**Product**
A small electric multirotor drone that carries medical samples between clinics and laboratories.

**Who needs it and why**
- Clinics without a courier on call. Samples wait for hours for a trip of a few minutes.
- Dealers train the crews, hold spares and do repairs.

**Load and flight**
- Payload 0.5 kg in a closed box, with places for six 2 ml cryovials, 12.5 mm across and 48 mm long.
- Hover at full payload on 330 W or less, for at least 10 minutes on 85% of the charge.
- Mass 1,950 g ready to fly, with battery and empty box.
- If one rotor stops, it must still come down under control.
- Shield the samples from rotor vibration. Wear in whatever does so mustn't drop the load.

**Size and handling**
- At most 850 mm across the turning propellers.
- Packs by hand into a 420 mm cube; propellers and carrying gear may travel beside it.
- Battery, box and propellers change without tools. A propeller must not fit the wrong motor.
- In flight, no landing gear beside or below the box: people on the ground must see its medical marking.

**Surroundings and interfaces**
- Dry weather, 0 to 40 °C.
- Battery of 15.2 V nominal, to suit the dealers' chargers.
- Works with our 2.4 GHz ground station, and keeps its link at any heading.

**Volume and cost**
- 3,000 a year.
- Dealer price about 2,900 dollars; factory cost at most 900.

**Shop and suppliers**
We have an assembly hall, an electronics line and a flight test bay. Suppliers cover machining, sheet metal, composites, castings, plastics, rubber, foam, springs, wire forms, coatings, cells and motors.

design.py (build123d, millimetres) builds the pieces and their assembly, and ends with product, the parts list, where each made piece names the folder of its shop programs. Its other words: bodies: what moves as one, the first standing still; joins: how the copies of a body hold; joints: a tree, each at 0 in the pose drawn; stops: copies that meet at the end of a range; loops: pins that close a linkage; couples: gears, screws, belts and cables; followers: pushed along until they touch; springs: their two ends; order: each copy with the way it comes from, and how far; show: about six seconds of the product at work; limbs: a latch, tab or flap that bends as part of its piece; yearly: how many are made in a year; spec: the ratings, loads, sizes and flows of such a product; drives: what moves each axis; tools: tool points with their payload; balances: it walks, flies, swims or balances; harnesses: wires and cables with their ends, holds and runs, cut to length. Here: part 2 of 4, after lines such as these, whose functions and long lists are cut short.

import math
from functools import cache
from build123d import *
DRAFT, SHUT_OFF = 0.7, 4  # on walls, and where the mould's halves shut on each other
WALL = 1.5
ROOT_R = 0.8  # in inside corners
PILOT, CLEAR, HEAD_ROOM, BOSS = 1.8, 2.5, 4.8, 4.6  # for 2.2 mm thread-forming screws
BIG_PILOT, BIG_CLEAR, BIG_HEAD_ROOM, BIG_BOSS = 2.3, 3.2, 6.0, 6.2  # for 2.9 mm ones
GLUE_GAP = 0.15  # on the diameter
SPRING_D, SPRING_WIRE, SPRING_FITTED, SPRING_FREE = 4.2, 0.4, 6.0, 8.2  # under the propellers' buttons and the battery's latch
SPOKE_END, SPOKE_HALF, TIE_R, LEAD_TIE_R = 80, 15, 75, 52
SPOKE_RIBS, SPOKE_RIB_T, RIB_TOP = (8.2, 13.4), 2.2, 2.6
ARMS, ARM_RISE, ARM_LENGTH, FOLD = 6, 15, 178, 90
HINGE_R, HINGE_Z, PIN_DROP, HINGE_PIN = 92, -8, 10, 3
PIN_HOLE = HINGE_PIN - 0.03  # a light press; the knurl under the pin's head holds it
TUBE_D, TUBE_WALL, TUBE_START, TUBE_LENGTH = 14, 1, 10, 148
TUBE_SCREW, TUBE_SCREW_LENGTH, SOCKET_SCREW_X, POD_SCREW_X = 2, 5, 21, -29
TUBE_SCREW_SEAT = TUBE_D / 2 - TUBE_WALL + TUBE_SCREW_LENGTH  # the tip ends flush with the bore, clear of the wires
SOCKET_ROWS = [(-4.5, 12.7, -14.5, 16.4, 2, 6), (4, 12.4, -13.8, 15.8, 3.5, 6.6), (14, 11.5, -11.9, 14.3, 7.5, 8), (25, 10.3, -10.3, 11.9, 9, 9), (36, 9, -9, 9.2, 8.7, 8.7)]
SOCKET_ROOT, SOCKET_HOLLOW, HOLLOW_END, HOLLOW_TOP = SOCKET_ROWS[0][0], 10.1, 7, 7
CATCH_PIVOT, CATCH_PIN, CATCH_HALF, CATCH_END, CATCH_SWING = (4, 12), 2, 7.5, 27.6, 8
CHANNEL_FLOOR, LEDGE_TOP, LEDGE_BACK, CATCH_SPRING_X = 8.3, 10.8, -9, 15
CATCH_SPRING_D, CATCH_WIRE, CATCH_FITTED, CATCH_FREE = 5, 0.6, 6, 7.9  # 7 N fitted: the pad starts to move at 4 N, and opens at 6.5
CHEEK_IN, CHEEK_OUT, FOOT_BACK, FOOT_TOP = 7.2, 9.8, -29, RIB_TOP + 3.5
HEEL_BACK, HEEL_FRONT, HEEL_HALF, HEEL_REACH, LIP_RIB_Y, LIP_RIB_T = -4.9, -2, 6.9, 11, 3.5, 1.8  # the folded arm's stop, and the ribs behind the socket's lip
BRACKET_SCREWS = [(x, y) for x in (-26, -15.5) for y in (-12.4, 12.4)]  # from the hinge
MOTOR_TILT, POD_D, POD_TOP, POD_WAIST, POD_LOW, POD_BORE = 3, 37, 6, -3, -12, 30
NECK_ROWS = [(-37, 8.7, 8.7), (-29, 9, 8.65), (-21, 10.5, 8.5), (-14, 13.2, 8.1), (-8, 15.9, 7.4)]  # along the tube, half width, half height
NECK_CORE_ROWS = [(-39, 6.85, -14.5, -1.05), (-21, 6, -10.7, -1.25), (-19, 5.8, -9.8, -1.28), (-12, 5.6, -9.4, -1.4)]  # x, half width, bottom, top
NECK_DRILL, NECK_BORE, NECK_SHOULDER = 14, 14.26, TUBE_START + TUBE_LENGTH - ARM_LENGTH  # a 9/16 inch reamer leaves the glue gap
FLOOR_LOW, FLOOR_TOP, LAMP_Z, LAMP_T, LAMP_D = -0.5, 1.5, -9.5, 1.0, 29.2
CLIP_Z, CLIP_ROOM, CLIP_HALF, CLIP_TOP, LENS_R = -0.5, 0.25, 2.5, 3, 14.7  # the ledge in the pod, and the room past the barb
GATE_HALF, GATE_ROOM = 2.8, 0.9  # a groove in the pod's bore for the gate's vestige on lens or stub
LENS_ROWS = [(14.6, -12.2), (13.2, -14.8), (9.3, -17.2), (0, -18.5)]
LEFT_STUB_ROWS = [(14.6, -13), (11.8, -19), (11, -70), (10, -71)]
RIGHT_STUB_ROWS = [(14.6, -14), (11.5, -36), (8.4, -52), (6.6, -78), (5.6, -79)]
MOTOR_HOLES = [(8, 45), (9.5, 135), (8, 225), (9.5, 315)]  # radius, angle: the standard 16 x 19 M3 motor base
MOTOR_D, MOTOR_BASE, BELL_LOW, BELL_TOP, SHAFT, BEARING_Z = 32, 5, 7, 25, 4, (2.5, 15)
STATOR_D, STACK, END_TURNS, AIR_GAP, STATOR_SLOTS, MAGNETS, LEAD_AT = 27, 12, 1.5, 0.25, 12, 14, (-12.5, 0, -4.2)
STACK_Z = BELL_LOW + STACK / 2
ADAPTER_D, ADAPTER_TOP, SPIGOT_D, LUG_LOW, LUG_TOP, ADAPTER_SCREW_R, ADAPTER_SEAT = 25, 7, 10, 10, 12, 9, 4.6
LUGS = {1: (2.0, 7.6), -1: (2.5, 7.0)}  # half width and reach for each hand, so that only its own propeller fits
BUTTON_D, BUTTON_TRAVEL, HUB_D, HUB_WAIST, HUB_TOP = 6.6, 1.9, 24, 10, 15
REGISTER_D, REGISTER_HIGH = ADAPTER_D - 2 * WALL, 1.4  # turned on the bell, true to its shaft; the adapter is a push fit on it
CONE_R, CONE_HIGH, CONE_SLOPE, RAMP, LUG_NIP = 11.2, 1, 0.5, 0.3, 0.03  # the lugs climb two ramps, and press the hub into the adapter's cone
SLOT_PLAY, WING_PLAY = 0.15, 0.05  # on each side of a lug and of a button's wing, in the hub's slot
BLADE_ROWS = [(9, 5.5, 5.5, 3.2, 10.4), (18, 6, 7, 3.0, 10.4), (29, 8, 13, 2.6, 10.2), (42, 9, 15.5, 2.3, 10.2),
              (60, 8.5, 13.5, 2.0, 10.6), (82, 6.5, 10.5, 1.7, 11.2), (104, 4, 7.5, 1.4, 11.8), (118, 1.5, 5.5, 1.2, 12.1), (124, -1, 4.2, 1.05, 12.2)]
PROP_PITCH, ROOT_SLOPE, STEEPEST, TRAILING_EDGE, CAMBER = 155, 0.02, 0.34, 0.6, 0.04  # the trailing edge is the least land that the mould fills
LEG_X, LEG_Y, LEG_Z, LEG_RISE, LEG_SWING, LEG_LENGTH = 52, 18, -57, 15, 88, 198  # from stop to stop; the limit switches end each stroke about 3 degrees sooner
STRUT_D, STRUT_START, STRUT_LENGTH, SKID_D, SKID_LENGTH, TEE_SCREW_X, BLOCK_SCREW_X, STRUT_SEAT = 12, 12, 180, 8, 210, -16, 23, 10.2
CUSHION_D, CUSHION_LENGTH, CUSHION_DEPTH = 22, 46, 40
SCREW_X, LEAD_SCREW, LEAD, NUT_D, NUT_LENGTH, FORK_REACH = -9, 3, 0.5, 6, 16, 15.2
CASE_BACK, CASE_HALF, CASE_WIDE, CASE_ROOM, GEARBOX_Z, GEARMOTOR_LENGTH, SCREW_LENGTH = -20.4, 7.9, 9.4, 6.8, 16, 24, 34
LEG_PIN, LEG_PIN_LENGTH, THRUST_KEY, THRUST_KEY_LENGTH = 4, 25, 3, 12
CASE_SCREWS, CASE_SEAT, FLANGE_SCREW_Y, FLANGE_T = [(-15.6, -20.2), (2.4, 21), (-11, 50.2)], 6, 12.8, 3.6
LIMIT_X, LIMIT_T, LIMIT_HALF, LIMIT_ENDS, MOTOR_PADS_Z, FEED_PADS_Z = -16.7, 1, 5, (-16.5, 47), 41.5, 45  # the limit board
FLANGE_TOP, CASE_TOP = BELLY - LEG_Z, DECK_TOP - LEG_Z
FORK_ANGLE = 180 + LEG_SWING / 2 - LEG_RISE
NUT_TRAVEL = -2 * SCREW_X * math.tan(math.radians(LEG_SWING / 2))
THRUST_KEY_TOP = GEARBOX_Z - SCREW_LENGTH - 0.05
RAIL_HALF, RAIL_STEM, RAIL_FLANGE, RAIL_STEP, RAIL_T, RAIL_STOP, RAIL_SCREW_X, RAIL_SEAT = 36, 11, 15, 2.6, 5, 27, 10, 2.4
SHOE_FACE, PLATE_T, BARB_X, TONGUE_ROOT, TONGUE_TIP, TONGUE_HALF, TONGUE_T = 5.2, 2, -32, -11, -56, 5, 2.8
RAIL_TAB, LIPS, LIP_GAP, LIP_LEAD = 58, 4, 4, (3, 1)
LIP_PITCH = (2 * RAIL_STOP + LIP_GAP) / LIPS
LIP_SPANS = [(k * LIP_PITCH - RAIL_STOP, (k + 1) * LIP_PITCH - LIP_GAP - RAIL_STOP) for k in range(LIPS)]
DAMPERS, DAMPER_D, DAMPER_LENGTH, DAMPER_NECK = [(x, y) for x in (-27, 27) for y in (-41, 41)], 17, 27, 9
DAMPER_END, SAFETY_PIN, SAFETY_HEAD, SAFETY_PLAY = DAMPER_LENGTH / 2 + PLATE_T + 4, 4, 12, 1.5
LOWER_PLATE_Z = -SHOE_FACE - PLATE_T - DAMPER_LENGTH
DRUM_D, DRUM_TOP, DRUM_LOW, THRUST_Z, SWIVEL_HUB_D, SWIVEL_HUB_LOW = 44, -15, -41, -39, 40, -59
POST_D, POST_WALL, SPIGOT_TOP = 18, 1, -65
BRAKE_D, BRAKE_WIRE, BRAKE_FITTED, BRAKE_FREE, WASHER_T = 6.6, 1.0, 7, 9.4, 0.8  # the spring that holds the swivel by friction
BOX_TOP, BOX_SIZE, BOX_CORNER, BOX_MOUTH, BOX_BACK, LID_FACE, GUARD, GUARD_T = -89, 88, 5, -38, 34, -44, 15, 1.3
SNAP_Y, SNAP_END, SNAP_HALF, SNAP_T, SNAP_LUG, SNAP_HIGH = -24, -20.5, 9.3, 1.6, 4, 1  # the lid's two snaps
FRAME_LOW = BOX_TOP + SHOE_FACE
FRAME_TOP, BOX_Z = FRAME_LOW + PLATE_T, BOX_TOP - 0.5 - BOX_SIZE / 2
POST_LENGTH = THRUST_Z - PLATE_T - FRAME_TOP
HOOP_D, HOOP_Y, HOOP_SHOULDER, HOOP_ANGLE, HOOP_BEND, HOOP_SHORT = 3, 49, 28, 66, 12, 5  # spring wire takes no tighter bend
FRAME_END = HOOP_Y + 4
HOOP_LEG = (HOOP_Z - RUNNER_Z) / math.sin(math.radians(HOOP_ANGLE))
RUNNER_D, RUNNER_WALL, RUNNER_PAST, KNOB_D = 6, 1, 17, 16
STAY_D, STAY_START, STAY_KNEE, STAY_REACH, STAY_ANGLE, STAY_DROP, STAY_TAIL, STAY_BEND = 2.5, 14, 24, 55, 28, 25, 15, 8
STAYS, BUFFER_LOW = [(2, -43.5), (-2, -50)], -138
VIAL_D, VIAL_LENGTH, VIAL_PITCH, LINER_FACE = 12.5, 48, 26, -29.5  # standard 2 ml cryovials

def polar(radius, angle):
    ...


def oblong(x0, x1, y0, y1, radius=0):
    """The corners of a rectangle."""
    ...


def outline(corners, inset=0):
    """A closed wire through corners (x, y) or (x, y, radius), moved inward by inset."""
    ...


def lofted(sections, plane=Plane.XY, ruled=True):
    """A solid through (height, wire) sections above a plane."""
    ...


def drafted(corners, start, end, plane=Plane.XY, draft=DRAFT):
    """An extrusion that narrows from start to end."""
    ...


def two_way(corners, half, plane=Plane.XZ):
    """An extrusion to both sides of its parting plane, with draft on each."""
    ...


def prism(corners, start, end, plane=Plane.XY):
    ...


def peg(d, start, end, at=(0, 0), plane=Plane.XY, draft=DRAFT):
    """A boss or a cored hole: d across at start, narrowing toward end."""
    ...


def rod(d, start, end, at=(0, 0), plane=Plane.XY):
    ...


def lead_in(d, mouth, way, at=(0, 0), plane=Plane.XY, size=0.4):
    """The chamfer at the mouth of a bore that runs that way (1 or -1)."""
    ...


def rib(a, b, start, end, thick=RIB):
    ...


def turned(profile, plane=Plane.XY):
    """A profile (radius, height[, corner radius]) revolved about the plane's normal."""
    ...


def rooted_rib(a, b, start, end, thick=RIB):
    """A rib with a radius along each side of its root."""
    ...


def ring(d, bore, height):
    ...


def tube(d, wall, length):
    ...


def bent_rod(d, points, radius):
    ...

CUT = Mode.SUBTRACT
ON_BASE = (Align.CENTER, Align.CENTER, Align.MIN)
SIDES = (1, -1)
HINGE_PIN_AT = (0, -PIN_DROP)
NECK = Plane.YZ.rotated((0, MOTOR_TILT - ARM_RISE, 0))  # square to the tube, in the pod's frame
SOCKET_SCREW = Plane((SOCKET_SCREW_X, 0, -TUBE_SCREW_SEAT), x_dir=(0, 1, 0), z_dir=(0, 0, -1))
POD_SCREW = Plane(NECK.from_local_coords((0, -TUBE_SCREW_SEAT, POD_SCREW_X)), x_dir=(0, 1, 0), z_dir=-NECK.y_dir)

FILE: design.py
def socket_hollow():
    """The room for the bracket's cheeks, and the coring round the tube's sleeve."""
    with BuildPart() as hollow:
        add(lofted([(HOLLOW_END, outline([(-9.9, -11.7, 4.5), (9.9, -11.7, 4.5), (9.9, 6.8), (-9.9, 6.8)])),
                    (17, outline([(-9.7, -9.8, 7.5), (9.7, -9.8, 7.5), (9.7, 5), (-9.7, 5)]))], Plane.YZ))
        add(peg(TUBE_D + 2.6, HOLLOW_END, 18, plane=Plane.YZ, draft=-DRAFT), mode=CUT)
        add([drafted(oblong(s * LIP_RIB_Y - LIP_RIB_T / 2, s * LIP_RIB_Y + LIP_RIB_T / 2, -13, 0), 18, HOLLOW_END, Plane.YZ) for s in SIDES], mode=CUT)
        add(drafted(oblong(-SOCKET_HOLLOW, SOCKET_HOLLOW, -18, HOLLOW_TOP), SOCKET_ROOT, HOLLOW_END, Plane.YZ))
        add(peg(TUBE_D - 0.6, HOLLOW_END, TUBE_START, plane=Plane.YZ, draft=13))
    return hollow.part


def catch_channel(top=20):
    half = CATCH_HALF + 0.2
    with BuildPart() as channel:
        add(drafted(oblong(SOCKET_ROOT - 2, CATCH_END + 0.6, -half, half), CHANNEL_FLOOR, top, draft=-DRAFT))
        add(drafted(oblong(SOCKET_ROOT - 4, -2, -9, 9), CHANNEL_FLOOR, LEDGE_TOP), mode=CUT)
    return channel.part


def tube_seat(d, floor, mouth, plane):
    """A bonded tube's bore, from its shoulder to its chamfered mouth."""
    way, narrow = math.copysign(1, mouth - floor), (d + GLUE_GAP) / 2
    wide = narrow + abs(mouth - floor) * math.tan(math.radians(0.55))
    return turned([(0, floor), (narrow, floor), (wide, mouth - way * 0.4), (wide + 0.25, mouth), (0, mouth)], plane)


def socket_form(inset=0):
    sections = [(x, outline([(-half, low, under), (half, low, under), (half, top, over), (-half, top, over)], inset)) for x, half, low, top, under, over in SOCKET_ROWS]
    return lofted(sections, Plane.YZ, ruled=False)


def moulded_socket():
    with BuildPart() as socket:
        add(socket_form())
        with BuildSketch(Plane.XZ):  # the ears are round about the pin
            with Locations(HINGE_PIN_AT):
                Polygon((0, 0), (-8, 2), (-8, -8), (-1, -8), align=None)
                Circle(-SOCKET_ROOT + 0.05, mode=CUT)
        extrude(amount=15, both=True, mode=CUT)
        add(drafted(oblong(-2.8, 2.8, -TUBE_SCREW_SEAT - 0.03, -8, 0.6), SOCKET_SCREW_X - 3.5, SOCKET_SCREW_X + 3, Plane.YZ, 0.55))
        add([socket_hollow(), catch_channel(), tube_seat(TUBE_D, TUBE_START, SOCKET_ROWS[-1][0], Plane.YZ)], mode=CUT)
        add(peg(CATCH_SPRING_D - 2 * CATCH_WIRE - 0.5, CHANNEL_FLOOR, CHANNEL_FLOOR + 1.5, (CATCH_SPRING_X, 0), draft=5))
        add([rod(PIN_HOLE, -15, 15, HINGE_PIN_AT, Plane.XZ), rod(CATCH_PIN - 0.02, -15, 15, CATCH_PIVOT, Plane.XZ)], mode=CUT)
    return socket.part


def make_arm_socket():
    with BuildPart() as socket:
        add(moulded_socket())
        add(rod(TUBE_SCREW, 1, -TUBE_SCREW_SEAT, plane=SOCKET_SCREW), mode=CUT)
    return socket.part


def catch_pocket(mouth=CHANNEL_FLOOR):
    return peg(CATCH_SPRING_D + 0.6, CHANNEL_FLOOR + CATCH_FITTED, mouth, (CATCH_SPRING_X, 0), draft=-DRAFT)


def make_arm_catch():
    """A rocker: the thumb presses its dished pad down, and its hook lifts off the bracket's bridge."""
    back, (x, z) = LEDGE_BACK - 0.2, CATCH_PIVOT
    with BuildPart() as catch:
        add(two_way([(-4, LEDGE_TOP), (x - 3.2, LEDGE_TOP), (x - 1.6, z - 2.5, 1.5), (x + 1.6, z - 2.5, 1.5), (x + 3.6, 11.6), (CATCH_END, 11.6),
                     (CATCH_END, 13.7, 0.7), (26, 14.1, 1), (22.6, 13.4, 4), (19.2, 15.5, 2), (x, 15.6, 8), (-4, 14.6)], CATCH_HALF))
        add(rod(48, -20, 40, (0, -8.2), Plane.YZ), mode=Mode.INTERSECT)
        add(two_way([(back - 3.6, 11.4), (back - 0.5, 9.4), (back + 0.25, 9.4), (back, LEDGE_TOP + 0.05), (-3, LEDGE_TOP + 0.05), (-3, 14.2), (back - 3.6, 13.4, 1)], 5))
        add([rod(CATCH_PIN + 0.2, -9, 9, CATCH_PIVOT, Plane.XZ), catch_pocket()], mode=CUT)
    return catch.part


def beside_socket(x, z, fold=0):
    """A place on the raised or folded socket, in the bracket's frame."""
    point = Vector(x, z + PIN_DROP).rotate(Axis.Z, ARM_RISE - fold)
    return point.X, point.Y + HINGE_Z


def on_heel(x):
    """Where the folded socket's underside bears, so far along the arm."""
    (near, _, low, *_), (far, _, high, *_) = SOCKET_ROWS[1:3]
    return beside_socket(x, low + (high - low) * (x - near) / (far - near), FOLD)


def heel_back(z):
    return HEEL_BACK - (z - HINGE_Z) * math.tan(math.radians(SHUT_OFF)), z


CHEEK = [(FOOT_BACK + 0.4, RIB_TOP), (4, RIB_TOP), (2, 5.6, 4), (-2, 8.3, 3), beside_socket(SOCKET_ROOT, HOLLOW_TOP - 0.4), beside_socket(SOCKET_ROOT, 14.5), (-15, 14, 1.5), (FOOT_BACK + 0.6, 10, 1)]


def between_cheeks():
    return drafted(oblong(-26.5, 8, -CHEEK_IN - 0.15, CHEEK_IN + 0.15), -14, 17) - prism([heel_back(-20), (10, -20), (10, 20), heel_back(20)], -12, 12, Plane.XZ)


def over_heel():
    """Ahead of the heel's back, the gap between the cheeks is narrower and opens upward."""
    gap = oblong(-8, 8, -HEEL_HALF, HEEL_HALF)
    return drafted(gap, RIB_TOP, 18, draft=-DRAFT) + drafted(gap, RIB_TOP, -21, draft=SHUT_OFF)


def make_hinge_bracket():
    """Thrust presses the socket's root against the cheeks' upper ends; the catch hooks behind the bridge. Folded, the socket lies on the heel."""
    (lip_x, lip_z), (toe_x, toe_z) = on_heel(HOLLOW_END), on_heel(HEEL_REACH)
    sole = toe_z - 0.6
    heel = [heel_back(HINGE_Z), (*heel_back(sole), 1.5), (toe_x - 0.1, sole), (toe_x, toe_z), (lip_x, lip_z), (HEEL_FRONT, HINGE_Z)]
    ear = [(-12.9, RIB_TOP), (-11, -6.3, 2), (*heel_back(HINGE_Z - 2.5), 2), heel[1], (lip_x - 0.4, sole), (lip_x - 0.3, lip_z + 1.4, 2), (3.8, HINGE_Z - 4, 3.9), (4, RIB_TOP)]
    bridge = [beside_socket(*p) for p in ((SOCKET_ROOT, LEDGE_TOP), (LEDGE_BACK, LEDGE_TOP), (LEDGE_BACK + 0.6, 7.4), (SOCKET_ROOT, 7.4))]
    gussets = [(-22.7, -18.2), (-13, -10.5)]  # either side of the outer screws
    rows = [(RIB_TOP, 0, SPOKE_HALF - 0.2), (FOOT_TOP + 0.6, 0.05, SPOKE_HALF - 0.3), (FOOT_TOP + 4.5, 0.1, CHEEK_OUT + 0.4)]  # height, draft, reach
    with BuildPart() as bracket:
        add([prism(CHEEK, -12, 12, Plane.XZ), prism(ear, -12, 12, Plane.XZ)])
        add(two_way(oblong(-40, 20, -CHEEK_OUT, CHEEK_OUT), 24, Plane.XY.offset(RIB_TOP)), mode=Mode.INTERSECT)
        add(drafted(oblong(-32, -20, -CHEEK_IN, CHEEK_IN), 17, 0), mode=CUT)
        add(drafted(oblong(FOOT_BACK, -9.2, -SPOKE_HALF, SPOKE_HALF, 1.2), RIB_TOP, FOOT_TOP))
        add([lofted([(z, outline(oblong(a + less, b - less, s * (CHEEK_IN + 1), s * reach))) for z, less, reach in rows]) for a, b in gussets for s in SIDES])
        add([between_cheeks(), over_heel()], mode=CUT)
        add([prism(bridge, -CHEEK_IN - 1, CHEEK_IN + 1, Plane.XZ), prism(heel, -12, 12, Plane.XZ) & over_heel()])
        add([rod(HINGE_PIN + 0.15, -12, 12, (0, HINGE_Z), Plane.XZ)] + [rod(CLEAR, RIB_TOP, FOOT_TOP, at) for at in BRACKET_SCREWS], mode=CUT)
    return bracket.part


HINGE_PIN_PROFILE = [(0, -25), (1.1, -25), (HINGE_PIN / 2, -24.3), (HINGE_PIN / 2, 0), (2.5, 0), (2.5, 0.6), (2, 1), (0, 1)]


def make_hinge_pin():
    with BuildPart() as pin:
        add(turned(HINGE_PIN_PROFILE))
    return pin.part


def make_spring():
    return ring(SPRING_D, SPRING_D - 2 * SPRING_WIRE, SPRING_FITTED)


def make_catch_spring():
    return ring(CATCH_SPRING_D, CATCH_SPRING_D - 2 * CATCH_WIRE, CATCH_FITTED)


def make_arm_tube():
    with BuildPart() as arm:
        add(tube(TUBE_D, TUBE_WALL, TUBE_LENGTH))
        add([rod(TUBE_SCREW + 0.05, 0, -TUBE_D, (x - TUBE_START, 0)) for x in (SOCKET_SCREW_X, ARM_LENGTH + POD_SCREW_X)], mode=CUT)
    return arm.part


CLIP_WINDOWS = [oblong(-CLIP_HALF - 0.5, CLIP_HALF + 0.5, s * 12.2, s * 16.2) for s in SIDES]


def clip_windows():
    return [drafted(window, FLOOR_TOP, CLIP_Z, draft=SHUT_OFF) for window in CLIP_WINDOWS]


def lead_window():
    half = [(-16.3, 3, 3), (-14.4, 8, 0.8), (-12.6, 7, 0.8), (-12.6, 3.5), (-9, 3.5, 1)]
    return drafted(half + [(x, -y, *r) for x, y, *r in half[::-1]], FLOOR_TOP, -4, draft=SHUT_OFF)


def neck_core():
    """The hole that is moulded in the neck, square to the motor: the wires' way into the ring, and a start for the drill."""
    return lofted([(x, Wire([Edge.make_ellipse(half, (top - low) / 2)]).moved(Pos(0, (top + low) / 2))) for x, half, low, top in NECK_CORE_ROWS], Plane.YZ)


def moulded_pod():
    r = POD_D / 2
    neck = [(x, Wire([Edge.make_ellipse(half, high)])) for x, half, high in NECK_ROWS]
    with BuildPart() as pod:
        add(turned([(0, POD_LOW), (r - 1.8, POD_LOW), (r - 0.15, POD_LOW + 3, 3), (r, POD_WAIST), (r - 0.3, POD_TOP, 0.6), (0, POD_TOP)]))
        add(lofted(neck, NECK, ruled=False))
        add(peg(5, 0, -4, plane=POD_SCREW, draft=-16))
        add([peg(MOTOR_D + 1.7, POD_TOP + 2, FLOOR_TOP), peg(POD_BORE, POD_LOW, FLOOR_LOW)], mode=CUT)
        add([rib(polar(13, angle), polar(16, angle), FLOOR_LOW, LAMP_Z + LAMP_T, 1.8) for angle in (0, 120, 240)])
        add([neck_core(), drafted(oblong(LENS_R - 2, LENS_R + GATE_ROOM, -GATE_HALF, GATE_HALF, ROOT_R), POD_LOW, LAMP_Z + LAMP_T / 2)], mode=CUT)
        add(clip_windows() + [lead_window()], mode=CUT)
        add([rod(3.3, FLOOR_LOW, FLOOR_TOP, polar(*hole)) for hole in MOTOR_HOLES], mode=CUT)
    return pod.part


def make_motor_pod():
    drill, bore, mouth = NECK_DRILL / 2, NECK_BORE / 2, NECK_ROWS[0][0]
    with BuildPart() as pod:
        add(moulded_pod())
        add(turned([(0, NECK_SHOULDER + 0.6 * drill), (drill, NECK_SHOULDER), (bore, NECK_SHOULDER), (bore, mouth + 0.3), (bore + 0.3, mouth), (0, mouth)], NECK), mode=CUT)
        add(rod(TUBE_SCREW, 1, -TUBE_SCREW_SEAT, plane=POD_SCREW), mode=CUT)
    return pod.part


def clip_slab():
    return drafted(oblong(-CLIP_HALF, CLIP_HALF, -19, 19), LAMP_Z, CLIP_TOP, draft=SHUT_OFF)


def clips():
    """Two arms that snap into the pod's windows; a thin blade, slid down beside the motor, presses their barbs free."""
    r, barb = LENS_R, CLIP_Z + CLIP_ROOM
    barbed = turned([(r - 1.3, LAMP_Z), (r, LAMP_Z), (r + 0.1, barb), (r + 0.65, barb), (r + 0.65, barb + 0.5), (r - 0.2, barb + 2.8), (r - 1, barb + 2.8)])
    return barbed & clip_slab()


def lens_form(wall=0):
    rows = [(max(r - wall * (1 - k / 5), 0), z + wall * k / 3) for k, (r, z) in enumerate(LENS_ROWS)]
    with BuildPart() as form:
        with BuildSketch(Plane.XZ):
            with BuildLine():
                Polyline(rows[-1], (0, LAMP_Z), (LENS_R - wall, LAMP_Z), rows[0])
                Spline(*rows, tangents=((-0.05, -1), (-1, 0)))
            make_face()
        revolve(axis=Axis.Z)
    return form.part


def make_lamp_lens():
    with BuildPart() as lens:
        add(lens_form())
        add(lens_form(1.3), mode=CUT)
        add(clips())
    return lens.part


def stub_form(rows, wall=0):
    side = [(r - wall, z + (wall if k >= len(rows) - 2 else 0)) for k, (r, z) in enumerate(rows)]
    return turned([(0, LAMP_Z), (LENS_R - wall, LAMP_Z), *side, (0, side[-1][1])])


def aerial_stub(rows):
    with BuildPart() as stub:
        add(stub_form(rows))
        add(stub_form(rows, 1.3), mode=CUT)
        add(clips())
    return stub.part


def make_left_stub():
    return aerial_stub(LEFT_STUB_ROWS)


def make_right_stub():
    return aerial_stub(RIGHT_STUB_ROWS)


# Motors and propellers

ADAPTER_SCREWS = [polar(ADAPTER_SCREW_R, angle) for angle in (45, 225)]
ADAPTER_LOW = 0.1 - REGISTER_HIGH


def make_motor_stator():
    with BuildPart() as stator:
        add([rod(30, FLOOR_TOP, MOTOR_BASE), rod(12, MOTOR_BASE, BEARING_Z[1] + 4)])
        add(prism(oblong(LEAD_AT[0], -9.5, -3.1, 3.1), LEAD_AT[2] - 1.3, FLOOR_TOP))
        add([prism(window, FLOOR_TOP, MOTOR_BASE) for window in CLIP_WINDOWS], mode=CUT)  # room for the clips of lens or stub
        with Locations((0, 0, STACK_Z)):
            with PolarLocations(STATOR_D / 2 - 4, STATOR_SLOTS):
                Box(8, 1.6, STACK)
            with PolarLocations(10.1, STATOR_SLOTS):
                Box(4.6, 3.6, STACK + 2 * END_TURNS)  # windings
        add([rod(9, FLOOR_TOP, BEARING_Z[0] + 4), rod(9, BEARING_Z[1], BELL_TOP), rod(7.5, FLOOR_TOP, BELL_TOP)], mode=CUT)
        add([rod(3, FLOOR_TOP, MOTOR_BASE, polar(*hole)) for hole in MOTOR_HOLES], mode=CUT)
    return stator.part


def make_motor_bearing():
    with BuildPart() as bearing:
        Cylinder(4.5, 4, align=ON_BASE)
        Hole(SHAFT / 2 + 0.02)
    return bearing.part


def make_motor_bell():
    """Its origin lies on its top."""
    r, register, low = MOTOR_D / 2, REGISTER_D / 2, BELL_LOW - BELL_TOP
    with BuildPart() as bell:
        add(turned([(0, 0), (register - 0.3, 0), (register, -0.3), (register, -REGISTER_HIGH), (r - 2.6, -REGISTER_HIGH), (r, -2.8, 1.5),
                    (r, -6), (r - 0.3, -6.3), (r, -6.6), (r, low), (r - 1, low), (r - 1, -4), (2.8, -4), (2.8, -6),
                    (SHAFT / 2, -6), (SHAFT / 2, BEARING_Z[0] - BELL_TOP - 0.05), (2.8, BEARING_Z[0] - BELL_TOP - 0.05), (2.8, FLOOR_TOP - BELL_TOP + 0.4), (0, FLOOR_TOP - BELL_TOP + 0.4)]))
        with Locations((0, 0, STACK_Z - BELL_TOP)), PolarLocations(STATOR_D / 2 + AIR_GAP, MAGNETS):
            Box(1.35, 4.8, STACK, align=(Align.MIN, Align.CENTER, Align.CENTER))
        add([rod(2, -4, 0, at) for at in ADAPTER_SCREWS], mode=CUT)
        with PolarLocations(0, 8):
            add(prism(oblong(-3, 3, -5.3, 0, 1), r - 2.9, r + 1, Plane.YZ), mode=CUT)  # cooling windows
    return bell.part


def lug_windows(hand):
    """Openings under the lugs, through which the mould forms their undersides."""
    half, reach = LUGS[hand]
    return drafted(oblong(-reach - 0.4, reach + 0.4, -half - 0.3, half + 0.3), 0, LUG_LOW) - rod(SPIGOT_D, -1, LUG_TOP)


def wing_half(hand):
    return LUGS[hand][0] + SLOT_PLAY - WING_PLAY


def on_cone(height):
    return CONE_R + CONE_SLOPE * height, ADAPTER_TOP + height


def adapter(hand):
    half, reach = LUGS[hand]
    r, bore, window = ADAPTER_D / 2, REGISTER_D / 2, wing_half(hand) + 0.1
    with BuildPart() as hub:
        add(prism(oblong(-reach, reach, -half, half, 1.2), LUG_LOW, LUG_TOP))
        add(turned([(0, ADAPTER_LOW), (r, ADAPTER_LOW), (r - 0.12, ADAPTER_TOP + CONE_HIGH), on_cone(CONE_HIGH), on_cone(0), (SPIGOT_D / 2, ADAPTER_TOP), (SPIGOT_D / 2, LUG_LOW),
                    (SPIGOT_D / 2 - 0.3, LUG_TOP), (0, LUG_TOP)]))
        add(turned([(0, ADAPTER_LOW), (bore + 0.2, ADAPTER_LOW), (bore, ADAPTER_LOW + 0.2), (bore, 0), (bore - 0.07, ADAPTER_TOP - WALL), (0, ADAPTER_TOP - WALL)]), mode=CUT)
        add([peg(6.2, ADAPTER_TOP - 1, 0, at) for at in ADAPTER_SCREWS])
        add([peg(BUTTON_D + 0.4, ADAPTER_TOP - WALL, LUG_TOP), lug_windows(hand)], mode=CUT)
        add([prism(oblong(-window, window, s * 5.05, s * 7), ADAPTER_TOP - WALL, ADAPTER_TOP) for s in SIDES], mode=CUT)
        add([rod(2.3, 0, ADAPTER_TOP, at) for at in ADAPTER_SCREWS], mode=CUT)
        add([rod(4.2, ADAPTER_SEAT, ADAPTER_TOP, at) for at in ADAPTER_SCREWS], mode=CUT)
    return hub.part


def make_adapter_a():
    return adapter(1)


def make_adapter_b():
    return adapter(-1)


def lock_button(hand):
    """Its two wings spring up into the propeller's slot once that has been twisted home, and fill its width."""
    bar, wing, tip = ADAPTER_TOP - WALL, wing_half(hand), ADAPTER_TOP + 1.6
    side = [(wing, bar), (wing, tip - 0.6), (wing - 0.2, tip)]
    with BuildPart() as button:
        add(turned([(0, BUTTON_TRAVEL), (BUTTON_D / 2 + 0.05, BUTTON_TRAVEL), (BUTTON_D / 2 - 0.1, HUB_TOP, 1.2), (0, HUB_TOP)]))
        add(drafted(oblong(-wing - 0.05, wing + 0.05, -6.8, 6.8), BUTTON_TRAVEL, bar))
        add([prism(side + [(-x, z) for x, z in side[::-1]], s * 5.3, s * 6.75, Plane.XZ) for s in SIDES])
        add([peg(SPRING_D + 0.45, BUTTON_TRAVEL, SPRING_FITTED), peg(3, SPRING_FITTED, HUB_TOP - 2)], mode=CUT)
    return button.part


def make_lock_button():
    return lock_button(1)


def make_lock_button_b():
    return lock_button(-1)


def blade_line(row, hand, lift=0):
    """Points across the blade at one radius, from trailing edge to nose: its mean line, or with lift 1 or -1 its back or face. The section is a four-digit NACA aerofoil."""
    radius, lead, trail, thick, height = row
    slope = min(PROP_PITCH / (2 * math.pi * radius), ROOT_SLOPE * radius, STEEPEST)
    points = []
    for k in range(8, -1, -1):
        u = (k / 8) ** 2
        half = 5 * (thick - 0.3 * TRAILING_EDGE) * (0.2969 * u ** 0.5 - 0.126 * u - 0.3516 * u ** 2 + 0.2843 * u ** 3 - 0.1036 * u ** 4) + u * TRAILING_EDGE / 2
        y = lead - u * (lead + trail)
        points.append(Vector(radius, hand * y, height + slope * y + CAMBER * (lead + trail) * (4 * u * (1 - u) - 1) + lift * half))
    return points


def blade(hand):
    sections = []
    for row in BLADE_ROWS:
        points = blade_line(row, hand, 1) + blade_line(row, hand, -1)[-2::-1]
        sections.append(Wire([Edge.make_spline(points, parameters=list(range(len(points)))), Edge.make_line(points[-1], points[0])]))
    return Solid.make_loft(sections)

def propeller(hand):
    """Hand 1 turns anticlockwise, seen from above. The motor drives the lugs up their ramps and against the two stops."""
    half, reach = LUGS[hand]
    r, floor, seat, slot = HUB_D / 2, LUG_LOW - RAMP, LUG_LOW + LUG_NIP, half + SLOT_PLAY
    with BuildPart() as prop:
        add(turned([(0, ADAPTER_TOP + 0.1), on_cone(0.1), on_cone(CONE_HIGH + 0.2), (r, HUB_WAIST), (r - 0.3, HUB_TOP - 2, 2), (9, HUB_TOP, 1), (0, HUB_TOP)]).rotate(Axis.Z, 90))
        with PolarLocations(0, 2):
            add(blade(hand))
        add(peg(16.6, HUB_TOP, floor), mode=CUT)
        with PolarLocations(0, 2):
            add(prism([(hand * y, z) for y, z in ((-half - 2, floor), (0.5 - half, seat), (half + 1, seat), (half + 1, floor))], 3.4, 8.5, Plane.YZ))
            add(prism(oblong(5.2, 8.6, hand * (half + 0.03), hand * (half + 2)), floor, LUG_TOP))
        add([rod(SPIGOT_D + 0.2, ADAPTER_TOP, LUG_TOP), prism(oblong(-slot, slot, -reach - SLOT_PLAY, reach + SLOT_PLAY, 0.4), ADAPTER_TOP, LUG_TOP)], mode=CUT)
    return prop.part


def make_propeller_a():
    return propeller(1)


def make_propeller_b():
    return propeller(-1)


# Legs

FORK = Plane.YZ.rotated((0, -FORK_ANGLE, 0))  # square to the pivot block's fork
CASE_OUTLINE = [(CASE_BACK, -24, 3.4), (-4.8, -24, 2), (-4.5, -9, 2), (7.5, -7.5, 7), (7.5, FLANGE_TOP, 2), (-1, FLANGE_TOP), (-1, CASE_TOP, 1.5), (CASE_BACK, CASE_TOP, 1.5)]
CASE_CHEEK = [(CASE_BACK + 0.8, -17.2, 2), (-5.1, -17.2, 1), (-4.9, -8.6, 2), (7.1, -7.1, 6.6), (7.1, 17, 2), (CASE_BACK + 0.8, 17, 2)]


def retract_room(side):
    """What one half of the case leaves free for fork, nut, screw, gearmotor, limit board and leads."""
    x, top, reach, back, key = SCREW_X, GEARBOX_Z + GEARMOTOR_LENGTH, (NUT_TRAVEL + NUT_D) / 2 + 0.05, LIMIT_X - LIMIT_T, THRUST_KEY / 2 + 0.03
    with BuildPart() as room:
        add(drafted(oblong(LIMIT_X - 0.3, 9, -14.8, 14.4), 0, side * CASE_ROOM, Plane.XZ))
        add(drafted(oblong(x - 6.15, x + 6.15, GEARBOX_Z - 0.07, top + 0.1), 0, side * 5.03, Plane.XZ))
        add(drafted(oblong(back - 0.08, LIMIT_X + 0.12, LIMIT_ENDS[0] - 0.1, LIMIT_ENDS[1] + 0.1), 0, side * (LIMIT_HALF + 0.04), Plane.XZ))
        add(prism(oblong(back - 1, 1, top, FEED_PADS_Z + 1.6), 0, side * 3, Plane.XZ))
        add(prism(oblong(-4, 1, FEED_PADS_Z, CASE_TOP + 1), 0, side * 1.5, Plane.XZ))  # the lead lies in this groove while the neck goes through the shell
        add(prism(oblong(x - NUT_D / 2 - 0.1, x + NUT_D / 2 + 0.1, -reach, reach, NUT_D / 2), side * 5, side * (NUT_LENGTH / 2 + 0.15), Plane.XZ))
        add([rod(4.3, 14, GEARBOX_Z, (x, 0)), rod(LEAD_SCREW + 0.25, THRUST_KEY_TOP, -14, (x, 0)), rod(LEG_PIN + 0.03, 0, side * LEG_PIN_LENGTH / 2, plane=Plane.XZ)])
        add(prism(oblong(x - key, x + key, THRUST_KEY_TOP - THRUST_KEY, THRUST_KEY_TOP + 0.04), 0, side * (THRUST_KEY_LENGTH / 2 + 0.04), Plane.XZ))  # on landing the screw's tip thrusts on a steel key
        add(drafted(oblong(-1, 5.7, 25, FLANGE_TOP - 2, 1), 0, side * 5.5, Plane.XZ))
    return room.part


def retract_half(side):
    coring = [(-18.8, -14.6, 48.4, CASE_TOP - 1.4, 1.8), (-7.4, -2.4, 48.2, CASE_TOP - 1.4, 3.3), (-15.6, -2.4, 41.6, 46.4, 4.8)]  # x, x, z, z, floor
    with BuildPart() as half:
        add(drafted(CASE_OUTLINE, 0, side * CASE_HALF, Plane.XZ))
        add(drafted(CASE_CHEEK, side * (CASE_HALF - 1), side * CASE_WIDE, Plane.XZ))
        add(peg(10.4, side * (CASE_WIDE - 1), side * (LEG_PIN_LENGTH / 2), plane=Plane.XZ, draft=10))
        add(drafted(oblong(SCREW_X - 7, SCREW_X + 7, FLANGE_TOP - FLANGE_T, FLANGE_TOP, 0.5), side * (CASE_HALF - 1), side * (FLANGE_SCREW_Y + 3.8), Plane.XZ, 0.55))
        add([retract_room(side), rod(BIG_CLEAR, FLANGE_TOP - FLANGE_T - 1, FLANGE_TOP, (SCREW_X, -side * FLANGE_SCREW_Y))], mode=CUT)
        add(lead_in(LEG_PIN, side * LEG_PIN_LENGTH / 2, -side, plane=Plane.XZ, size=0.3), mode=CUT)
        add([drafted(oblong(*corners, 0.6), side * CASE_HALF, side * floor, Plane.XZ) for *corners, floor in coring], mode=CUT)
        for at in CASE_SCREWS:
            if side > 0:
                add([rod(CLEAR, 0, CASE_SEAT, at, Plane.XZ), rod(HEAD_ROOM, CASE_SEAT, CASE_HALF, at, Plane.XZ), peg(4.2, 0, 1.2, at, Plane.XZ, 5)], mode=CUT)
            else:
                add(peg(4.1, 0, 1, at, Plane.XZ, 5))  # locates the cover
                add(rod(PILOT, 1, -CASE_HALF, at, Plane.XZ), mode=CUT)
    return half.part


def make_retract_cover():
    return retract_half(1)


def make_retract_case():
    return retract_half(-1)


def make_gearmotor():
    """N20 size; its origin lies on the gearbox's face."""
    with BuildPart() as motor:
        add(rod(12, 9, GEARMOTOR_LENGTH))
        Box(12, 10, GEARMOTOR_LENGTH, align=ON_BASE, mode=Mode.INTERSECT)
        Box(12, 10, 9, align=ON_BASE)
        add([rod(4, -0.7, 0), prism(oblong(-1, 1, -2.5, 2.5), GEARMOTOR_LENGTH, GEARMOTOR_LENGTH + 2.4)])
        add(rod(LEAD_SCREW + 0.06, -1, 6), mode=CUT)
    return motor.part


def make_lead_screw():
    with BuildPart() as screw:
        add(rod(LEAD_SCREW, 6, -SCREW_LENGTH))
    return screw.part


def make_thrust_key():
    with BuildPart() as key:
        Box(THRUST_KEY, THRUST_KEY_LENGTH, THRUST_KEY, align=ON_BASE)
    return key.part


def make_retract_nut():
    """A barrel nut: its ends run in the case's grooves, and the fork straddles it."""
    with BuildPart() as nut:
        Cylinder(NUT_D / 2, NUT_LENGTH)
        chamfer(nut.edges().filter_by(GeomType.CIRCLE), 0.3)
        add(rod(LEAD_SCREW, -NUT_D, NUT_D, plane=Plane.XZ), mode=CUT)
    return nut.part


def fork_gap(reach=FORK_REACH + 2):
    return drafted(oblong(-2.1, 2.1, -14, 7), 2.5, -reach, Plane.YZ, -DRAFT)


def make_pivot_block():
    half, end, screw = CASE_ROOM - 0.15, STRUT_START + 20, (BLOCK_SCREW_X, 0)
    prong = [(0, 4.6), (5, 8.2, 4), (10, 8.2, 4), (FORK_REACH, 5.2, 1)]
    with BuildPart() as block:
        add(two_way(prong + [(u, -v, *r) for u, v, *r in prong[::-1]], half).rotate(Axis.Y, -FORK_ANGLE))
        add([fork_gap(), prism(oblong(-SCREW_X - NUT_D / 2 - 0.3, 20, -NUT_D / 2 - 0.1, NUT_D / 2 + 0.1, NUT_D / 2), -8, 8, Plane.XZ).rotate(Axis.Y, -FORK_ANGLE)], mode=CUT)
        add(two_way([(-5, -5, 4.8), (STRUT_START - 0.5, -5.3, 1), (STRUT_START - 0.5, 5.3, 1), (-5, 5, 4.8)], half))
        add([turned([(0, STRUT_START - 2), (7, STRUT_START - 2), (7.7, STRUT_START), (7.6, end, 0.5), (0, end)], Plane.YZ), peg(5.6, 5, STRUT_SEAT, screw, Plane.XZ)])
        add([tube_seat(STRUT_D, STRUT_START, end, Plane.YZ), rod(LEG_PIN + 0.08, -8, 8, plane=Plane.XZ), rod(PILOT, 4, STRUT_SEAT, screw, Plane.XZ)], mode=CUT)
        add([lead_in(LEG_PIN, s * half, -s, plane=Plane.XZ) for s in SIDES], mode=CUT)
        add([drafted(oblong(4.8, STRUT_START - 2.3, -2, 2, 0.8), s * half, s * 1.2, Plane.XZ) for s in SIDES], mode=CUT)
    return block.part


def make_leg_strut():
    with BuildPart() as strut:
        add(tube(STRUT_D, 1, STRUT_LENGTH))
        for x, start in ((BLOCK_SCREW_X, -STRUT_D), (LEG_LENGTH + TEE_SCREW_X, 0)):  # drilled in line: their screws set the skid parallel to the pivot
            add(rod(2.25, start, STRUT_D, (x - STRUT_START, 0), Plane.XZ), mode=CUT)
    return strut.part


def make_skid():
    return tube(SKID_D, 1, SKID_LENGTH)


def make_skid_tee():
    with BuildPart() as tee:
        add(turned([(0, -25), (7.6, -25, 0.5), (7.9, -7, 4), (5.4, 0), (0, 0)], Plane.YZ))
        add(turned([(0, -13), (5.6, -13, 0.5), (6.3, 0, 40), (5.6, 13, 0.5), (0, 13)], Plane.XZ))
        add(peg(5.6, 5, STRUT_SEAT, (TEE_SCREW_X, 0), Plane.XZ))
        add([tube_seat(STRUT_D, STRUT_START + STRUT_LENGTH - LEG_LENGTH, -25, Plane.YZ), rod(PILOT, 4, STRUT_SEAT, (TEE_SCREW_X, 0), Plane.XZ)], mode=CUT)
        add([tube_seat(SKID_D, 0, s * 13, Plane.XZ) for s in SIDES], mode=CUT)
    return tee.part


def make_skid_cushion():
    """Its origin lies on the skid's end."""
    r, tip = CUSHION_D / 2, CUSHION_LENGTH - CUSHION_DEPTH
    with BuildPart() as cushion:
        add(turned([(0, -CUSHION_DEPTH), (r - 0.5, -CUSHION_DEPTH, 3), (r, tip - CUSHION_LENGTH / 2), (r - 0.5, tip, 3), (0, tip)]))
        add(peg(SKID_D - 0.6, -CUSHION_DEPTH, 0, draft=0.55), mode=CUT)
    return cushion.part


# Hanger, cradle and box

def rail_nose(face, way):
    """The lead-in on one face of the rail's flange."""
    return prism([(-RAIL_HALF - 3, face), (3 - RAIL_HALF, face), (-RAIL_HALF - 3, face + 1.4 * way)], -20, 20, Plane.XZ)


def make_rail():
    """A T-rail: one under the keel, one on the box, which is pushed and drawn by the tab, in line with the lips."""
    with BuildPart() as rail:
        side = [(-RAIL_HALF, RAIL_FLANGE - 2), (4 - RAIL_HALF, RAIL_FLANGE), (RAIL_STOP, RAIL_FLANGE), (RAIL_STOP, RAIL_FLANGE + 3), (RAIL_HALF + 1, RAIL_FLANGE + 3, 2),
                (RAIL_HALF + 6, RAIL_STEM, 4), (RAIL_TAB, RAIL_STEM, 2)]
        add(prism(side + [(x, -y, *r) for x, y, *r in side[::-1]], -RAIL_STEP, -RAIL_T))
        add([rail_nose(-RAIL_STEP, -1), rail_nose(-RAIL_T, 1)], mode=CUT)
        add(drafted(oblong(0.1 - RAIL_HALF, RAIL_HALF, -RAIL_STEM, RAIL_STEM, 2), -RAIL_STEP - 1, 0))
        add([rib((RAIL_TAB - back, -9), (RAIL_TAB - back, 9), -RAIL_STEP, top, 1.6) for back, top in ((1.2, -0.4), (5, -1.8), (9, -1.8))])
        add([drafted(oblong(a, b, 2 - RAIL_STEM, RAIL_STEM - 2, 1), 0, -RAIL_STEP) for a, b in ((2 - RAIL_HALF, RAIL_HALF - 2),)], mode=CUT)
        add([peg(9, -RAIL_STEP, 0, (s * RAIL_SCREW_X, 0)) for s in SIDES])
        add(prism(oblong(BARB_X - 0.4, BARB_X + 5, -4.5, 4.5), -RAIL_STEP, -RAIL_T), mode=CUT)
        with Locations(*[Plane((s * RAIL_SCREW_X, 0, -RAIL_T), z_dir=(0, 0, -1)) for s in SIDES]):
            CounterBoreHole(BIG_CLEAR / 2, BIG_HEAD_ROOM / 2, RAIL_T - RAIL_SEAT)
    return rail.part


def lip_windows():
    """Openings under a shoe's lips, through which the mould forms their bearing faces and lead-ins."""
    back, face, (long, high) = -SHOE_FACE - PLATE_T - ROOT_R, 0.1 - RAIL_STEP, LIP_LEAD
    return [prism([(a - 1, back), (b + 0.85, back), (b + 0.4, face + high), (b + 0.4 - long, face), (a - 1, face)], -20, 20, Plane.XZ)
            & drafted(oblong(a - 0.8, b + 1, s * (RAIL_STEM - 0.6), s * (RAIL_FLANGE + 0.6)), back, 0, draft=SHUT_OFF) for a, b in LIP_SPANS for s in SIDES]


def shoe(corners, heel):
    """A plate with two rows of lips that slide over a rail, and a sprung tongue whose barb drops into it; the tongue thickens toward its heel."""
    face, back = -SHOE_FACE, -SHOE_FACE - PLATE_T
    with BuildPart() as plate:
        with BuildSketch(Plane.XY.offset(back)):
            add(Face(outline(corners)))
            add(Face(outline(oblong(TONGUE_TIP - 5, TONGUE_ROOT, -TONGUE_HALF - 1.5, TONGUE_HALF + 1.5))), mode=CUT)
            add(Face(outline(oblong(TONGUE_TIP, TONGUE_ROOT + 4, -TONGUE_HALF, TONGUE_HALF, 2))))
            with Locations(*[(TONGUE_ROOT, s * (TONGUE_HALF + 0.75)) for s in SIDES]):
                SlotCenterToCenter(1, 1.5, mode=CUT)  # round ends to the slits beside the tongue
        extrude(amount=PLATE_T)
        add(prism([(BARB_X - 8, back), (heel, back), (heel - 0.1, face - TONGUE_T), (TONGUE_ROOT - 1, face - TONGUE_T)], -TONGUE_HALF, TONGUE_HALF, Plane.XZ))
        add([drafted(oblong(a, b, s * (RAIL_STEM + 0.4), s * (RAIL_FLANGE + 2.8)), face, -0.4) for a, b in LIP_SPANS for s in SIDES])
        add(lip_windows(), mode=CUT)
        add(prism([(BARB_X, face), (BARB_X + 4, face), (BARB_X + 1, face + 1), (BARB_X, face + 1)], -4, 4, Plane.XZ))
        add([rib((TONGUE_TIP + x, -3.6), (TONGUE_TIP + x, 3.6), face, face + 0.8, 1.2) for x in (1.4, 4.4, 7.4)])  # a ribbed pad for the finger
    return plate.part


def damper_lobes(waist_x, waist_y):
    x, y = DAMPERS[-1]
    quarter = [(waist_x, 0, 12), (x + 11, y - 4, 8), (x + 6, y + 10, 8), (x - 8, y + 10, 8), (0, waist_y, 8)]
    half = quarter + [(-u, v, r) for u, v, r in quarter[-2:0:-1]]
    return half + [(-u, -v, r) for u, v, r in half]


def make_upper_plate():
    x, y = DAMPERS[-1]
    back = -SHOE_FACE - PLATE_T
    corners, rim, slot = oblong(-x - 11.5, x + 11.5, -y - 11.5, y + 11.5, 11.5), y + 10.5, TONGUE_HALF + 2
    ribs = [(LIP_PITCH, -rim, rim), (-LIP_PITCH, -rim, -slot), (-LIP_PITCH, slot, rim), (0, -19, 19), (-8, -10, 10)]  # they pass between the lips' windows
    with BuildPart() as plate:
        add(drafted(corners, back, back - 4))
        add(lofted([(back, outline(corners, 1.8)), (back - 4, outline(corners, 1.7))]), mode=CUT)
        add(drafted(oblong(TONGUE_TIP, 0, -TONGUE_HALF - 1.5, TONGUE_HALF + 1.5), back, back - 5, draft=-2), mode=CUT)
        add(shoe(corners, -8))
        add([rib((u, a), (u, b), back, back - 4, 1.6) for u, a, b in ribs])
        add([prism(oblong(-5.5, 5.5, s * 20, s * (y + 6), 3), back, -SHOE_FACE) for s in SIDES], mode=CUT)
        add([rod(DAMPER_NECK, back, -SHOE_FACE, at) for at in DAMPERS], mode=CUT)
    return plate.part


def damper_bore():
    """It grips the safety pin at the top, and slides on it below."""
    return peg(SAFETY_PIN + 0.9, -40, DAMPER_END + 0.5, draft=0.55)


def make_damper():
    """A ribbed bellows with a button at each end; its origin lies in its middle."""
    r, neck, end = DAMPER_D / 2, DAMPER_NECK / 2, DAMPER_LENGTH / 2
    half = [(r - 1.8, 0, 0.6), (r + 0.5, end * 0.24, 1.6), (r - 1.8, end * 0.48, 0.6), (r + 0.3, end * 0.72, 1.6), (r - 1, end), (neck, end), (neck, end + PLATE_T),
            (neck + 1.5, end + PLATE_T), (neck + 1.5, end + PLATE_T + 1.2), (neck - 0.5, DAMPER_END), (0, DAMPER_END)]
    with BuildPart() as damper:
        add(turned(half + [(u, -v, *rest) for u, v, *rest in half[:0:-1]]))
        add(damper_bore(), mode=CUT)
    return damper.part


def make_safety_pin():
    """It fills a damper's buttons, so that they can't fold; its head and retainer are wider than the plates' holes, and catch the payload if the rubber tears."""
    r, head, tip = SAFETY_PIN / 2, SAFETY_HEAD / 2, -DAMPER_END - SAFETY_PLAY - 4
    with BuildPart() as pin:
        add(turned([(0, tip - 0.05), (r - 0.6, tip), (r, tip + 1), (r, DAMPER_END), (head, DAMPER_END + 0.1), (head, DAMPER_END + 1.6, 0.8), (0, DAMPER_END + 1.7)]))
    return pin.part


def make_pin_retainer():
    """A dished push-on washer, whose teeth bite the pin."""
    r, rim = SAFETY_PIN / 2 - 0.02, SAFETY_HEAD / 2
    with BuildPart() as washer:
        add(turned([(r, -1), (r + 2, 0), (rim, 0), (rim, -0.3), (r + 2.1, -0.3), (r, -1.3)]))
        with PolarLocations(r + 0.4, 6):
            Box(2.8, 0.5, 4, mode=CUT)
    return washer.part


def drum_room(top=THRUST_Z):
    return peg(SWIVEL_HUB_D + 0.5, DRUM_LOW, top)


def drum_pockets():
    """The coring between the bolt's well, the drum's wall and six ribs, on which the hub's rim bears."""
    with BuildPart() as pockets:
        add(peg(SWIVEL_HUB_D, THRUST_Z, DRUM_TOP - 1.8).rotate(Axis.Z, 30))
        add(peg(15.6, DRUM_TOP - 1, THRUST_Z).rotate(Axis.Z, 30), mode=CUT)
        add([rib(polar(7, angle), polar(DRUM_D / 2 - 1, angle), DRUM_TOP - 1, THRUST_Z, 1.7) for angle in range(30, 360, 60)], mode=CUT)
        fillet(pockets.edges() - pockets.edges().group_by(Axis.Z)[0], PLATE_T / 2)
    return pockets.part


def make_lower_plate():
    low = LOWER_PLATE_Z - PLATE_T
    with BuildPart() as plate:
        add(prism(damper_lobes(23, 27), low, LOWER_PLATE_Z))
        add(turned([(0, DRUM_LOW), (DRUM_D / 2 - 0.1, DRUM_LOW), (DRUM_D / 2, low), (DRUM_D / 2 - 0.3, DRUM_TOP, 2), (0, DRUM_TOP)]))
        fillet(plate.edges().filter_by_position(Axis.Z, low - 0.1, LOWER_PLATE_Z + 0.1).filter_by(lambda edge: edge.is_closed), PLATE_T / 2)
        add([rooted_rib((0.35 * x, 0.35 * y), (0.8 * x, 0.8 * y), LOWER_PLATE_Z, LOWER_PLATE_Z + 6, 1.8) for x, y in DAMPERS])
        add([drum_room(), drum_pockets()], mode=CUT)
        add(turned([(0, DRUM_TOP), (6, DRUM_TOP), (5.7, THRUST_Z + PLATE_T, ROOT_R), (0, THRUST_Z + PLATE_T)]), mode=CUT)
        add([rod(4.2, THRUST_Z, DRUM_TOP)] + [rod(DAMPER_NECK, low, LOWER_PLATE_Z, at) for at in DAMPERS], mode=CUT)
    return plate.part


def make_swivel_hub():
    r, sleeve, low = SWIVEL_HUB_D / 2, POST_D / 2 + 1.8, SWIVEL_HUB_LOW
    with BuildPart() as hub:
        add(turned([(2.1, THRUST_Z), (sleeve, THRUST_Z), (sleeve + 0.25, low + 1.8, 0.6), (r - 2.05, low + 1.8, 0.6), (r - 1.8, THRUST_Z), (r, THRUST_Z), (r - 0.3, low, 1), (2.1, low)]))
        add(tube_seat(POST_D, THRUST_Z - PLATE_T, low, Plane.XY), mode=CUT)
        add([rod(STAY_D + GLUE_GAP, STAY_START, r + 1, at, Plane.YZ) for at in STAYS], mode=CUT)
    return hub.part


def make_swivel_spring():
    return ring(BRAKE_D, BRAKE_D - 2 * BRAKE_WIRE, BRAKE_FITTED)


def make_post():
    return tube(POST_D, POST_WALL, POST_LENGTH)


BOX_RAIL = Pos(0, 0, BOX_TOP) * Rot(0, 180, 0)


def nut_well():
    well = turned([(0, FRAME_LOW), (6.2, FRAME_LOW), (6.05, SPIGOT_TOP - 6, ROOT_R), (0, SPIGOT_TOP - 6)])
    return well + drafted([polar(4.2, 60 * k) for k in range(6)], SPIGOT_TOP - 6, SPIGOT_TOP - PLATE_T)


def make_cradle_frame():
    end, spigot = FRAME_END, POST_D / 2 - POST_WALL - 0.125
    x, y = polar(STAY_REACH, STAY_ANGLE)
    near, far = BOX_SIZE / 2 + 0.3, x + 4.8
    half = [(31, 36, 5), (21.5, 44), (21.5, end), (-21.5, end), (-21.5, 44), (-31, 36, 5)]
    arm = [(31, y - 6.5, 3), (far, y - 6.5, 2), (far, y + 6.5, 2), (31, y + 6.5)]
    ribs = [rooted_rib((0, y + s * 4.7), (x, y + s * 4.7), FRAME_TOP, FRAME_TOP + 3, 1.8) for s in SIDES]
    for s in SIDES:
        ribs += [rooted_rib((-21.3, s * HOOP_Y + t * 2.33), (21.3, s * HOOP_Y + t * 2.33), FRAME_TOP, FRAME_TOP + 3, 1.6) for t in SIDES]  # a hoop's groove
        ribs += [rooted_rib((-21.3, s * (end - 1.8)), (21.3, s * (end - 1.8)), FRAME_LOW, BOX_TOP + 1, 1.8), rooted_rib((0, s * 9.6), (0, s * (HOOP_Y - 2)), FRAME_TOP, FRAME_TOP + 3, 2)]
    stay_holes = [tuple(Vector(STAY_REACH, aside).rotate(Axis.Z, STAY_ANGLE))[:2] for aside, _ in STAYS]
    with BuildPart() as frame:
        add(shoe([(-u, v, *r) for u, v, *r in arm + half] + [(-u, -v, *r) for u, v, *r in half[::-1]], -POST_D / 2 - 0.3).moved(BOX_RAIL))
        add(ribs + [turned([(0, FRAME_TOP), (spigot, FRAME_TOP), (spigot - 0.16, SPIGOT_TOP - 0.6), (spigot - 0.7, SPIGOT_TOP), (0, SPIGOT_TOP)])])
        add([window.moved(BOX_RAIL) for window in lip_windows()], mode=CUT)  # on through the ribs' roots
        # the buffer that the box slides up to, and the stays' seat above it
        add(drafted([(near, y + 6.5), (far, y + 6.5, 2), (far, y - 6.5, 2), (near, y - 6.5), (near, y - 4), (far - 2.4, y - 4, ROOT_R), (far - 2.4, y + 4, ROOT_R), (near, y + 4)], FRAME_LOW, BUFFER_LOW, draft=0.55))
        add(drafted(oblong(x - 3.6, x + 3.6, y - 5.8, y + 5.8, 1.5), FRAME_TOP, FRAME_TOP + 3))
        add([nut_well(), rod(4.3, FRAME_LOW, SPIGOT_TOP)] + [rod(STAY_D + GLUE_GAP, FRAME_LOW, FRAME_TOP + 3, at) for at in stay_holes], mode=CUT)
    return frame.part


HOOP_FOOT = polar(HOOP_LEG - HOOP_SHORT, -HOOP_ANGLE)
HOOP_CORNERS = [(-HOOP_SHOULDER - HOOP_FOOT[0], HOOP_FOOT[1]), (-HOOP_SHOULDER, 0), (HOOP_SHOULDER, 0), (HOOP_SHOULDER + HOOP_FOOT[0], HOOP_FOOT[1])]
STAY_CORNERS = [(STAY_START, 0), (STAY_KNEE, 0), (STAY_REACH, -STAY_DROP), (STAY_REACH, -STAY_DROP - STAY_TAIL)]


def make_hoop():
    return bent_rod(HOOP_D, HOOP_CORNERS, HOOP_BEND)


def make_stay():
    return bent_rod(STAY_D, STAY_CORNERS, STAY_BEND)


def make_runner():
    return tube(RUNNER_D, RUNNER_WALL, 2 * (HOOP_Y + RUNNER_PAST))


def make_runner_knob():
    """The runner lies along x, and the hoop's leg comes down z."""
    r, tip = KNOB_D / 2, RUNNER_PAST + 3
    with BuildPart() as knob:
        add(turned([(0, -7), (4.6, -7), (5.8, -3, 3), (5.8, 4, 1), (r, 7, 3), (r, tip, 4.5), (0, tip)], Plane.YZ))
        add(turned([(0, 0), (3.3, 0), (3.2, 12), (2.6, 17), (0, 17)]))
        add([tube_seat(RUNNER_D, RUNNER_PAST, -7, Plane.YZ), peg(HOOP_D + GLUE_GAP, HOOP_SHORT, 17, draft=-0.55)], mode=CUT)
    return knob.part


def box_outline(inset=0):
    half = BOX_SIZE / 2 - inset
    return oblong(-half, half, -half, half, BOX_CORNER - inset)


def box_room(inset=WALL, front=BOX_MOUTH):
    with BuildPart() as room:
        add(drafted(box_outline(inset), -front, WALL - BOX_BACK, Plane.XZ))
        fillet(room.edges().group_by(Axis.Y)[-1], ROOT_R)
    return room.part


def box_ribs(grow=0, front=6):
    """Ribs under the box's roof, for the rail's screws."""
    top = BOX_SIZE / 2
    return [drafted(oblong(s * RAIL_SCREW_X - 2.7 - grow, s * RAIL_SCREW_X + 2.7 + grow, top - 6.6 - grow, top - 1.6 + 3 * grow), front, WALL - BOX_BACK - grow, Plane.XZ, -0.55) for s in SIDES]


def rib_coring():
    """Slots in those ribs, which the rail covers."""
    top = BOX_SIZE / 2
    return [drafted(oblong(s * RAIL_SCREW_X - 1.2, s * RAIL_SCREW_X + 1.2, 3.2, RAIL_STEM - 0.5, 0.8), top + 1, top - 5) for s in SIDES]


def above_and_below(feature):
    return [feature, feature.rotate(Axis.Y, 180)]


def make_box():
    top = BOX_SIZE / 2
    lug = [(SNAP_Y - 5, top - 0.5), (SNAP_Y - SNAP_HIGH - 0.6, top + SNAP_HIGH), (SNAP_Y - SNAP_HIGH, top + SNAP_HIGH), (SNAP_Y + 0.5, top - 0.5)]
    with BuildPart() as box:
        add(drafted(box_outline(), -BOX_MOUTH, -BOX_BACK, Plane.XZ))
        fillet(box.edges().group_by(Axis.Y)[-1], 2)
        add(drafted(oblong(-RAIL_HALF - 1, RAIL_HALF + 1, -RAIL_STEM - 1, RAIL_STEM + 1, 2), top - 1, top + 0.5))
        add(above_and_below(prism(lug, -SNAP_LUG, SNAP_LUG, Plane.YZ)))
        add(box_room(), mode=CUT)
        add(box_ribs())
        add([rod(BIG_PILOT, top + 1, top - 8, (s * RAIL_SCREW_X, 0)) for s in SIDES] + rib_coring(), mode=CUT)
    return box.part


def lid_form(grow=0):
    with BuildPart() as form:
        add(drafted(box_outline(-grow), -BOX_MOUTH, grow - LID_FACE, Plane.XZ))
        fillet(form.edges().group_by(Axis.Y)[0], 2 + grow)
    return form.part


def snap_window():
    top = BOX_SIZE / 2
    return drafted(oblong(-SNAP_LUG - 0.5, SNAP_LUG + 0.5, top - 0.4, top + SNAP_T + 0.6), -BOX_MOUTH, 0.1 - SNAP_Y, Plane.XZ)


def make_box_lid():
    """Two loops spring over lugs on the box, whose backs slope at 45 degrees: a pull of about 20 N opens them."""
    top = BOX_SIZE / 2
    with BuildPart() as lid:
        add(lid_form())
        add(lid_form(-WALL), mode=CUT)
        for s in SIDES:
            add(above_and_below(drafted(oblong(s * (SNAP_LUG + 0.5), s * SNAP_HALF, top - 1, top + SNAP_T), -BOX_MOUTH, 3.6 - BOX_MOUTH, Plane.XZ, 8)))
        add(above_and_below(drafted(oblong(-SNAP_HALF, SNAP_HALF, top, top + SNAP_T), -BOX_MOUTH, -SNAP_END, Plane.XZ, 0.55) - snap_window()))
    return lid.part


def make_corner_guard():
    inner = BOX_SIZE / 2 - GUARD + 1
    with BuildPart() as guard:
        add(lid_form(GUARD_T))
        add(lid_form(0.05), mode=CUT)
        add(drafted([(inner, inner, 10), (60, inner), (60, 60), (inner, 60)], -BOX_MOUTH, 2 - LID_FACE, Plane.XZ), mode=Mode.INTERSECT)
    return guard.part


def make_lid_plug():
    """Foam in the lid; squeezed into the box's mouth, it seals it and keeps the vials down."""
    rows = [(-LID_FACE - WALL, WALL + 0.6), (-BOX_MOUTH, WALL), (-BOX_MOUTH - 2, WALL - 0.5), (-BOX_MOUTH - 6, WALL - 0.35), (-LINER_FACE, WALL + 1.2)]
    with BuildPart() as plug:
        add(lofted([(depth, outline(box_outline(inset))) for depth, inset in rows], Plane.XZ))
    return plug.part


VIALS = [(i * VIAL_PITCH, j * VIAL_PITCH) for i in (-1, 0, 1) for j in (-0.5, 0.5)]


def make_box_liner():
    with BuildPart() as liner:
        add(box_room(WALL + 0.15, LINER_FACE))
        add(box_ribs(0.4, 1 - LINER_FACE), mode=CUT)
        add([peg(VIAL_D + 0.6, -LINER_FACE, -LINER_FACE - VIAL_LENGTH, at, Plane.XZ, 0.55) for at in VIALS], mode=CUT)
        add([peg(21, -LINER_FACE, -LINER_FACE - 10, at, Plane.XZ, 5) for at in VIALS], mode=CUT)  # room for finger tips
    return liner.part


def make_vial():
    r = VIAL_D / 2
    with BuildPart() as vial:
        add(turned([(0, 0), (r - 0.3, 0, 1), (r - 0.3, VIAL_LENGTH - 8), (r + 0.3, VIAL_LENGTH - 8), (r + 0.3, VIAL_LENGTH, 0.6), (0, VIAL_LENGTH)]))
    return vial.part
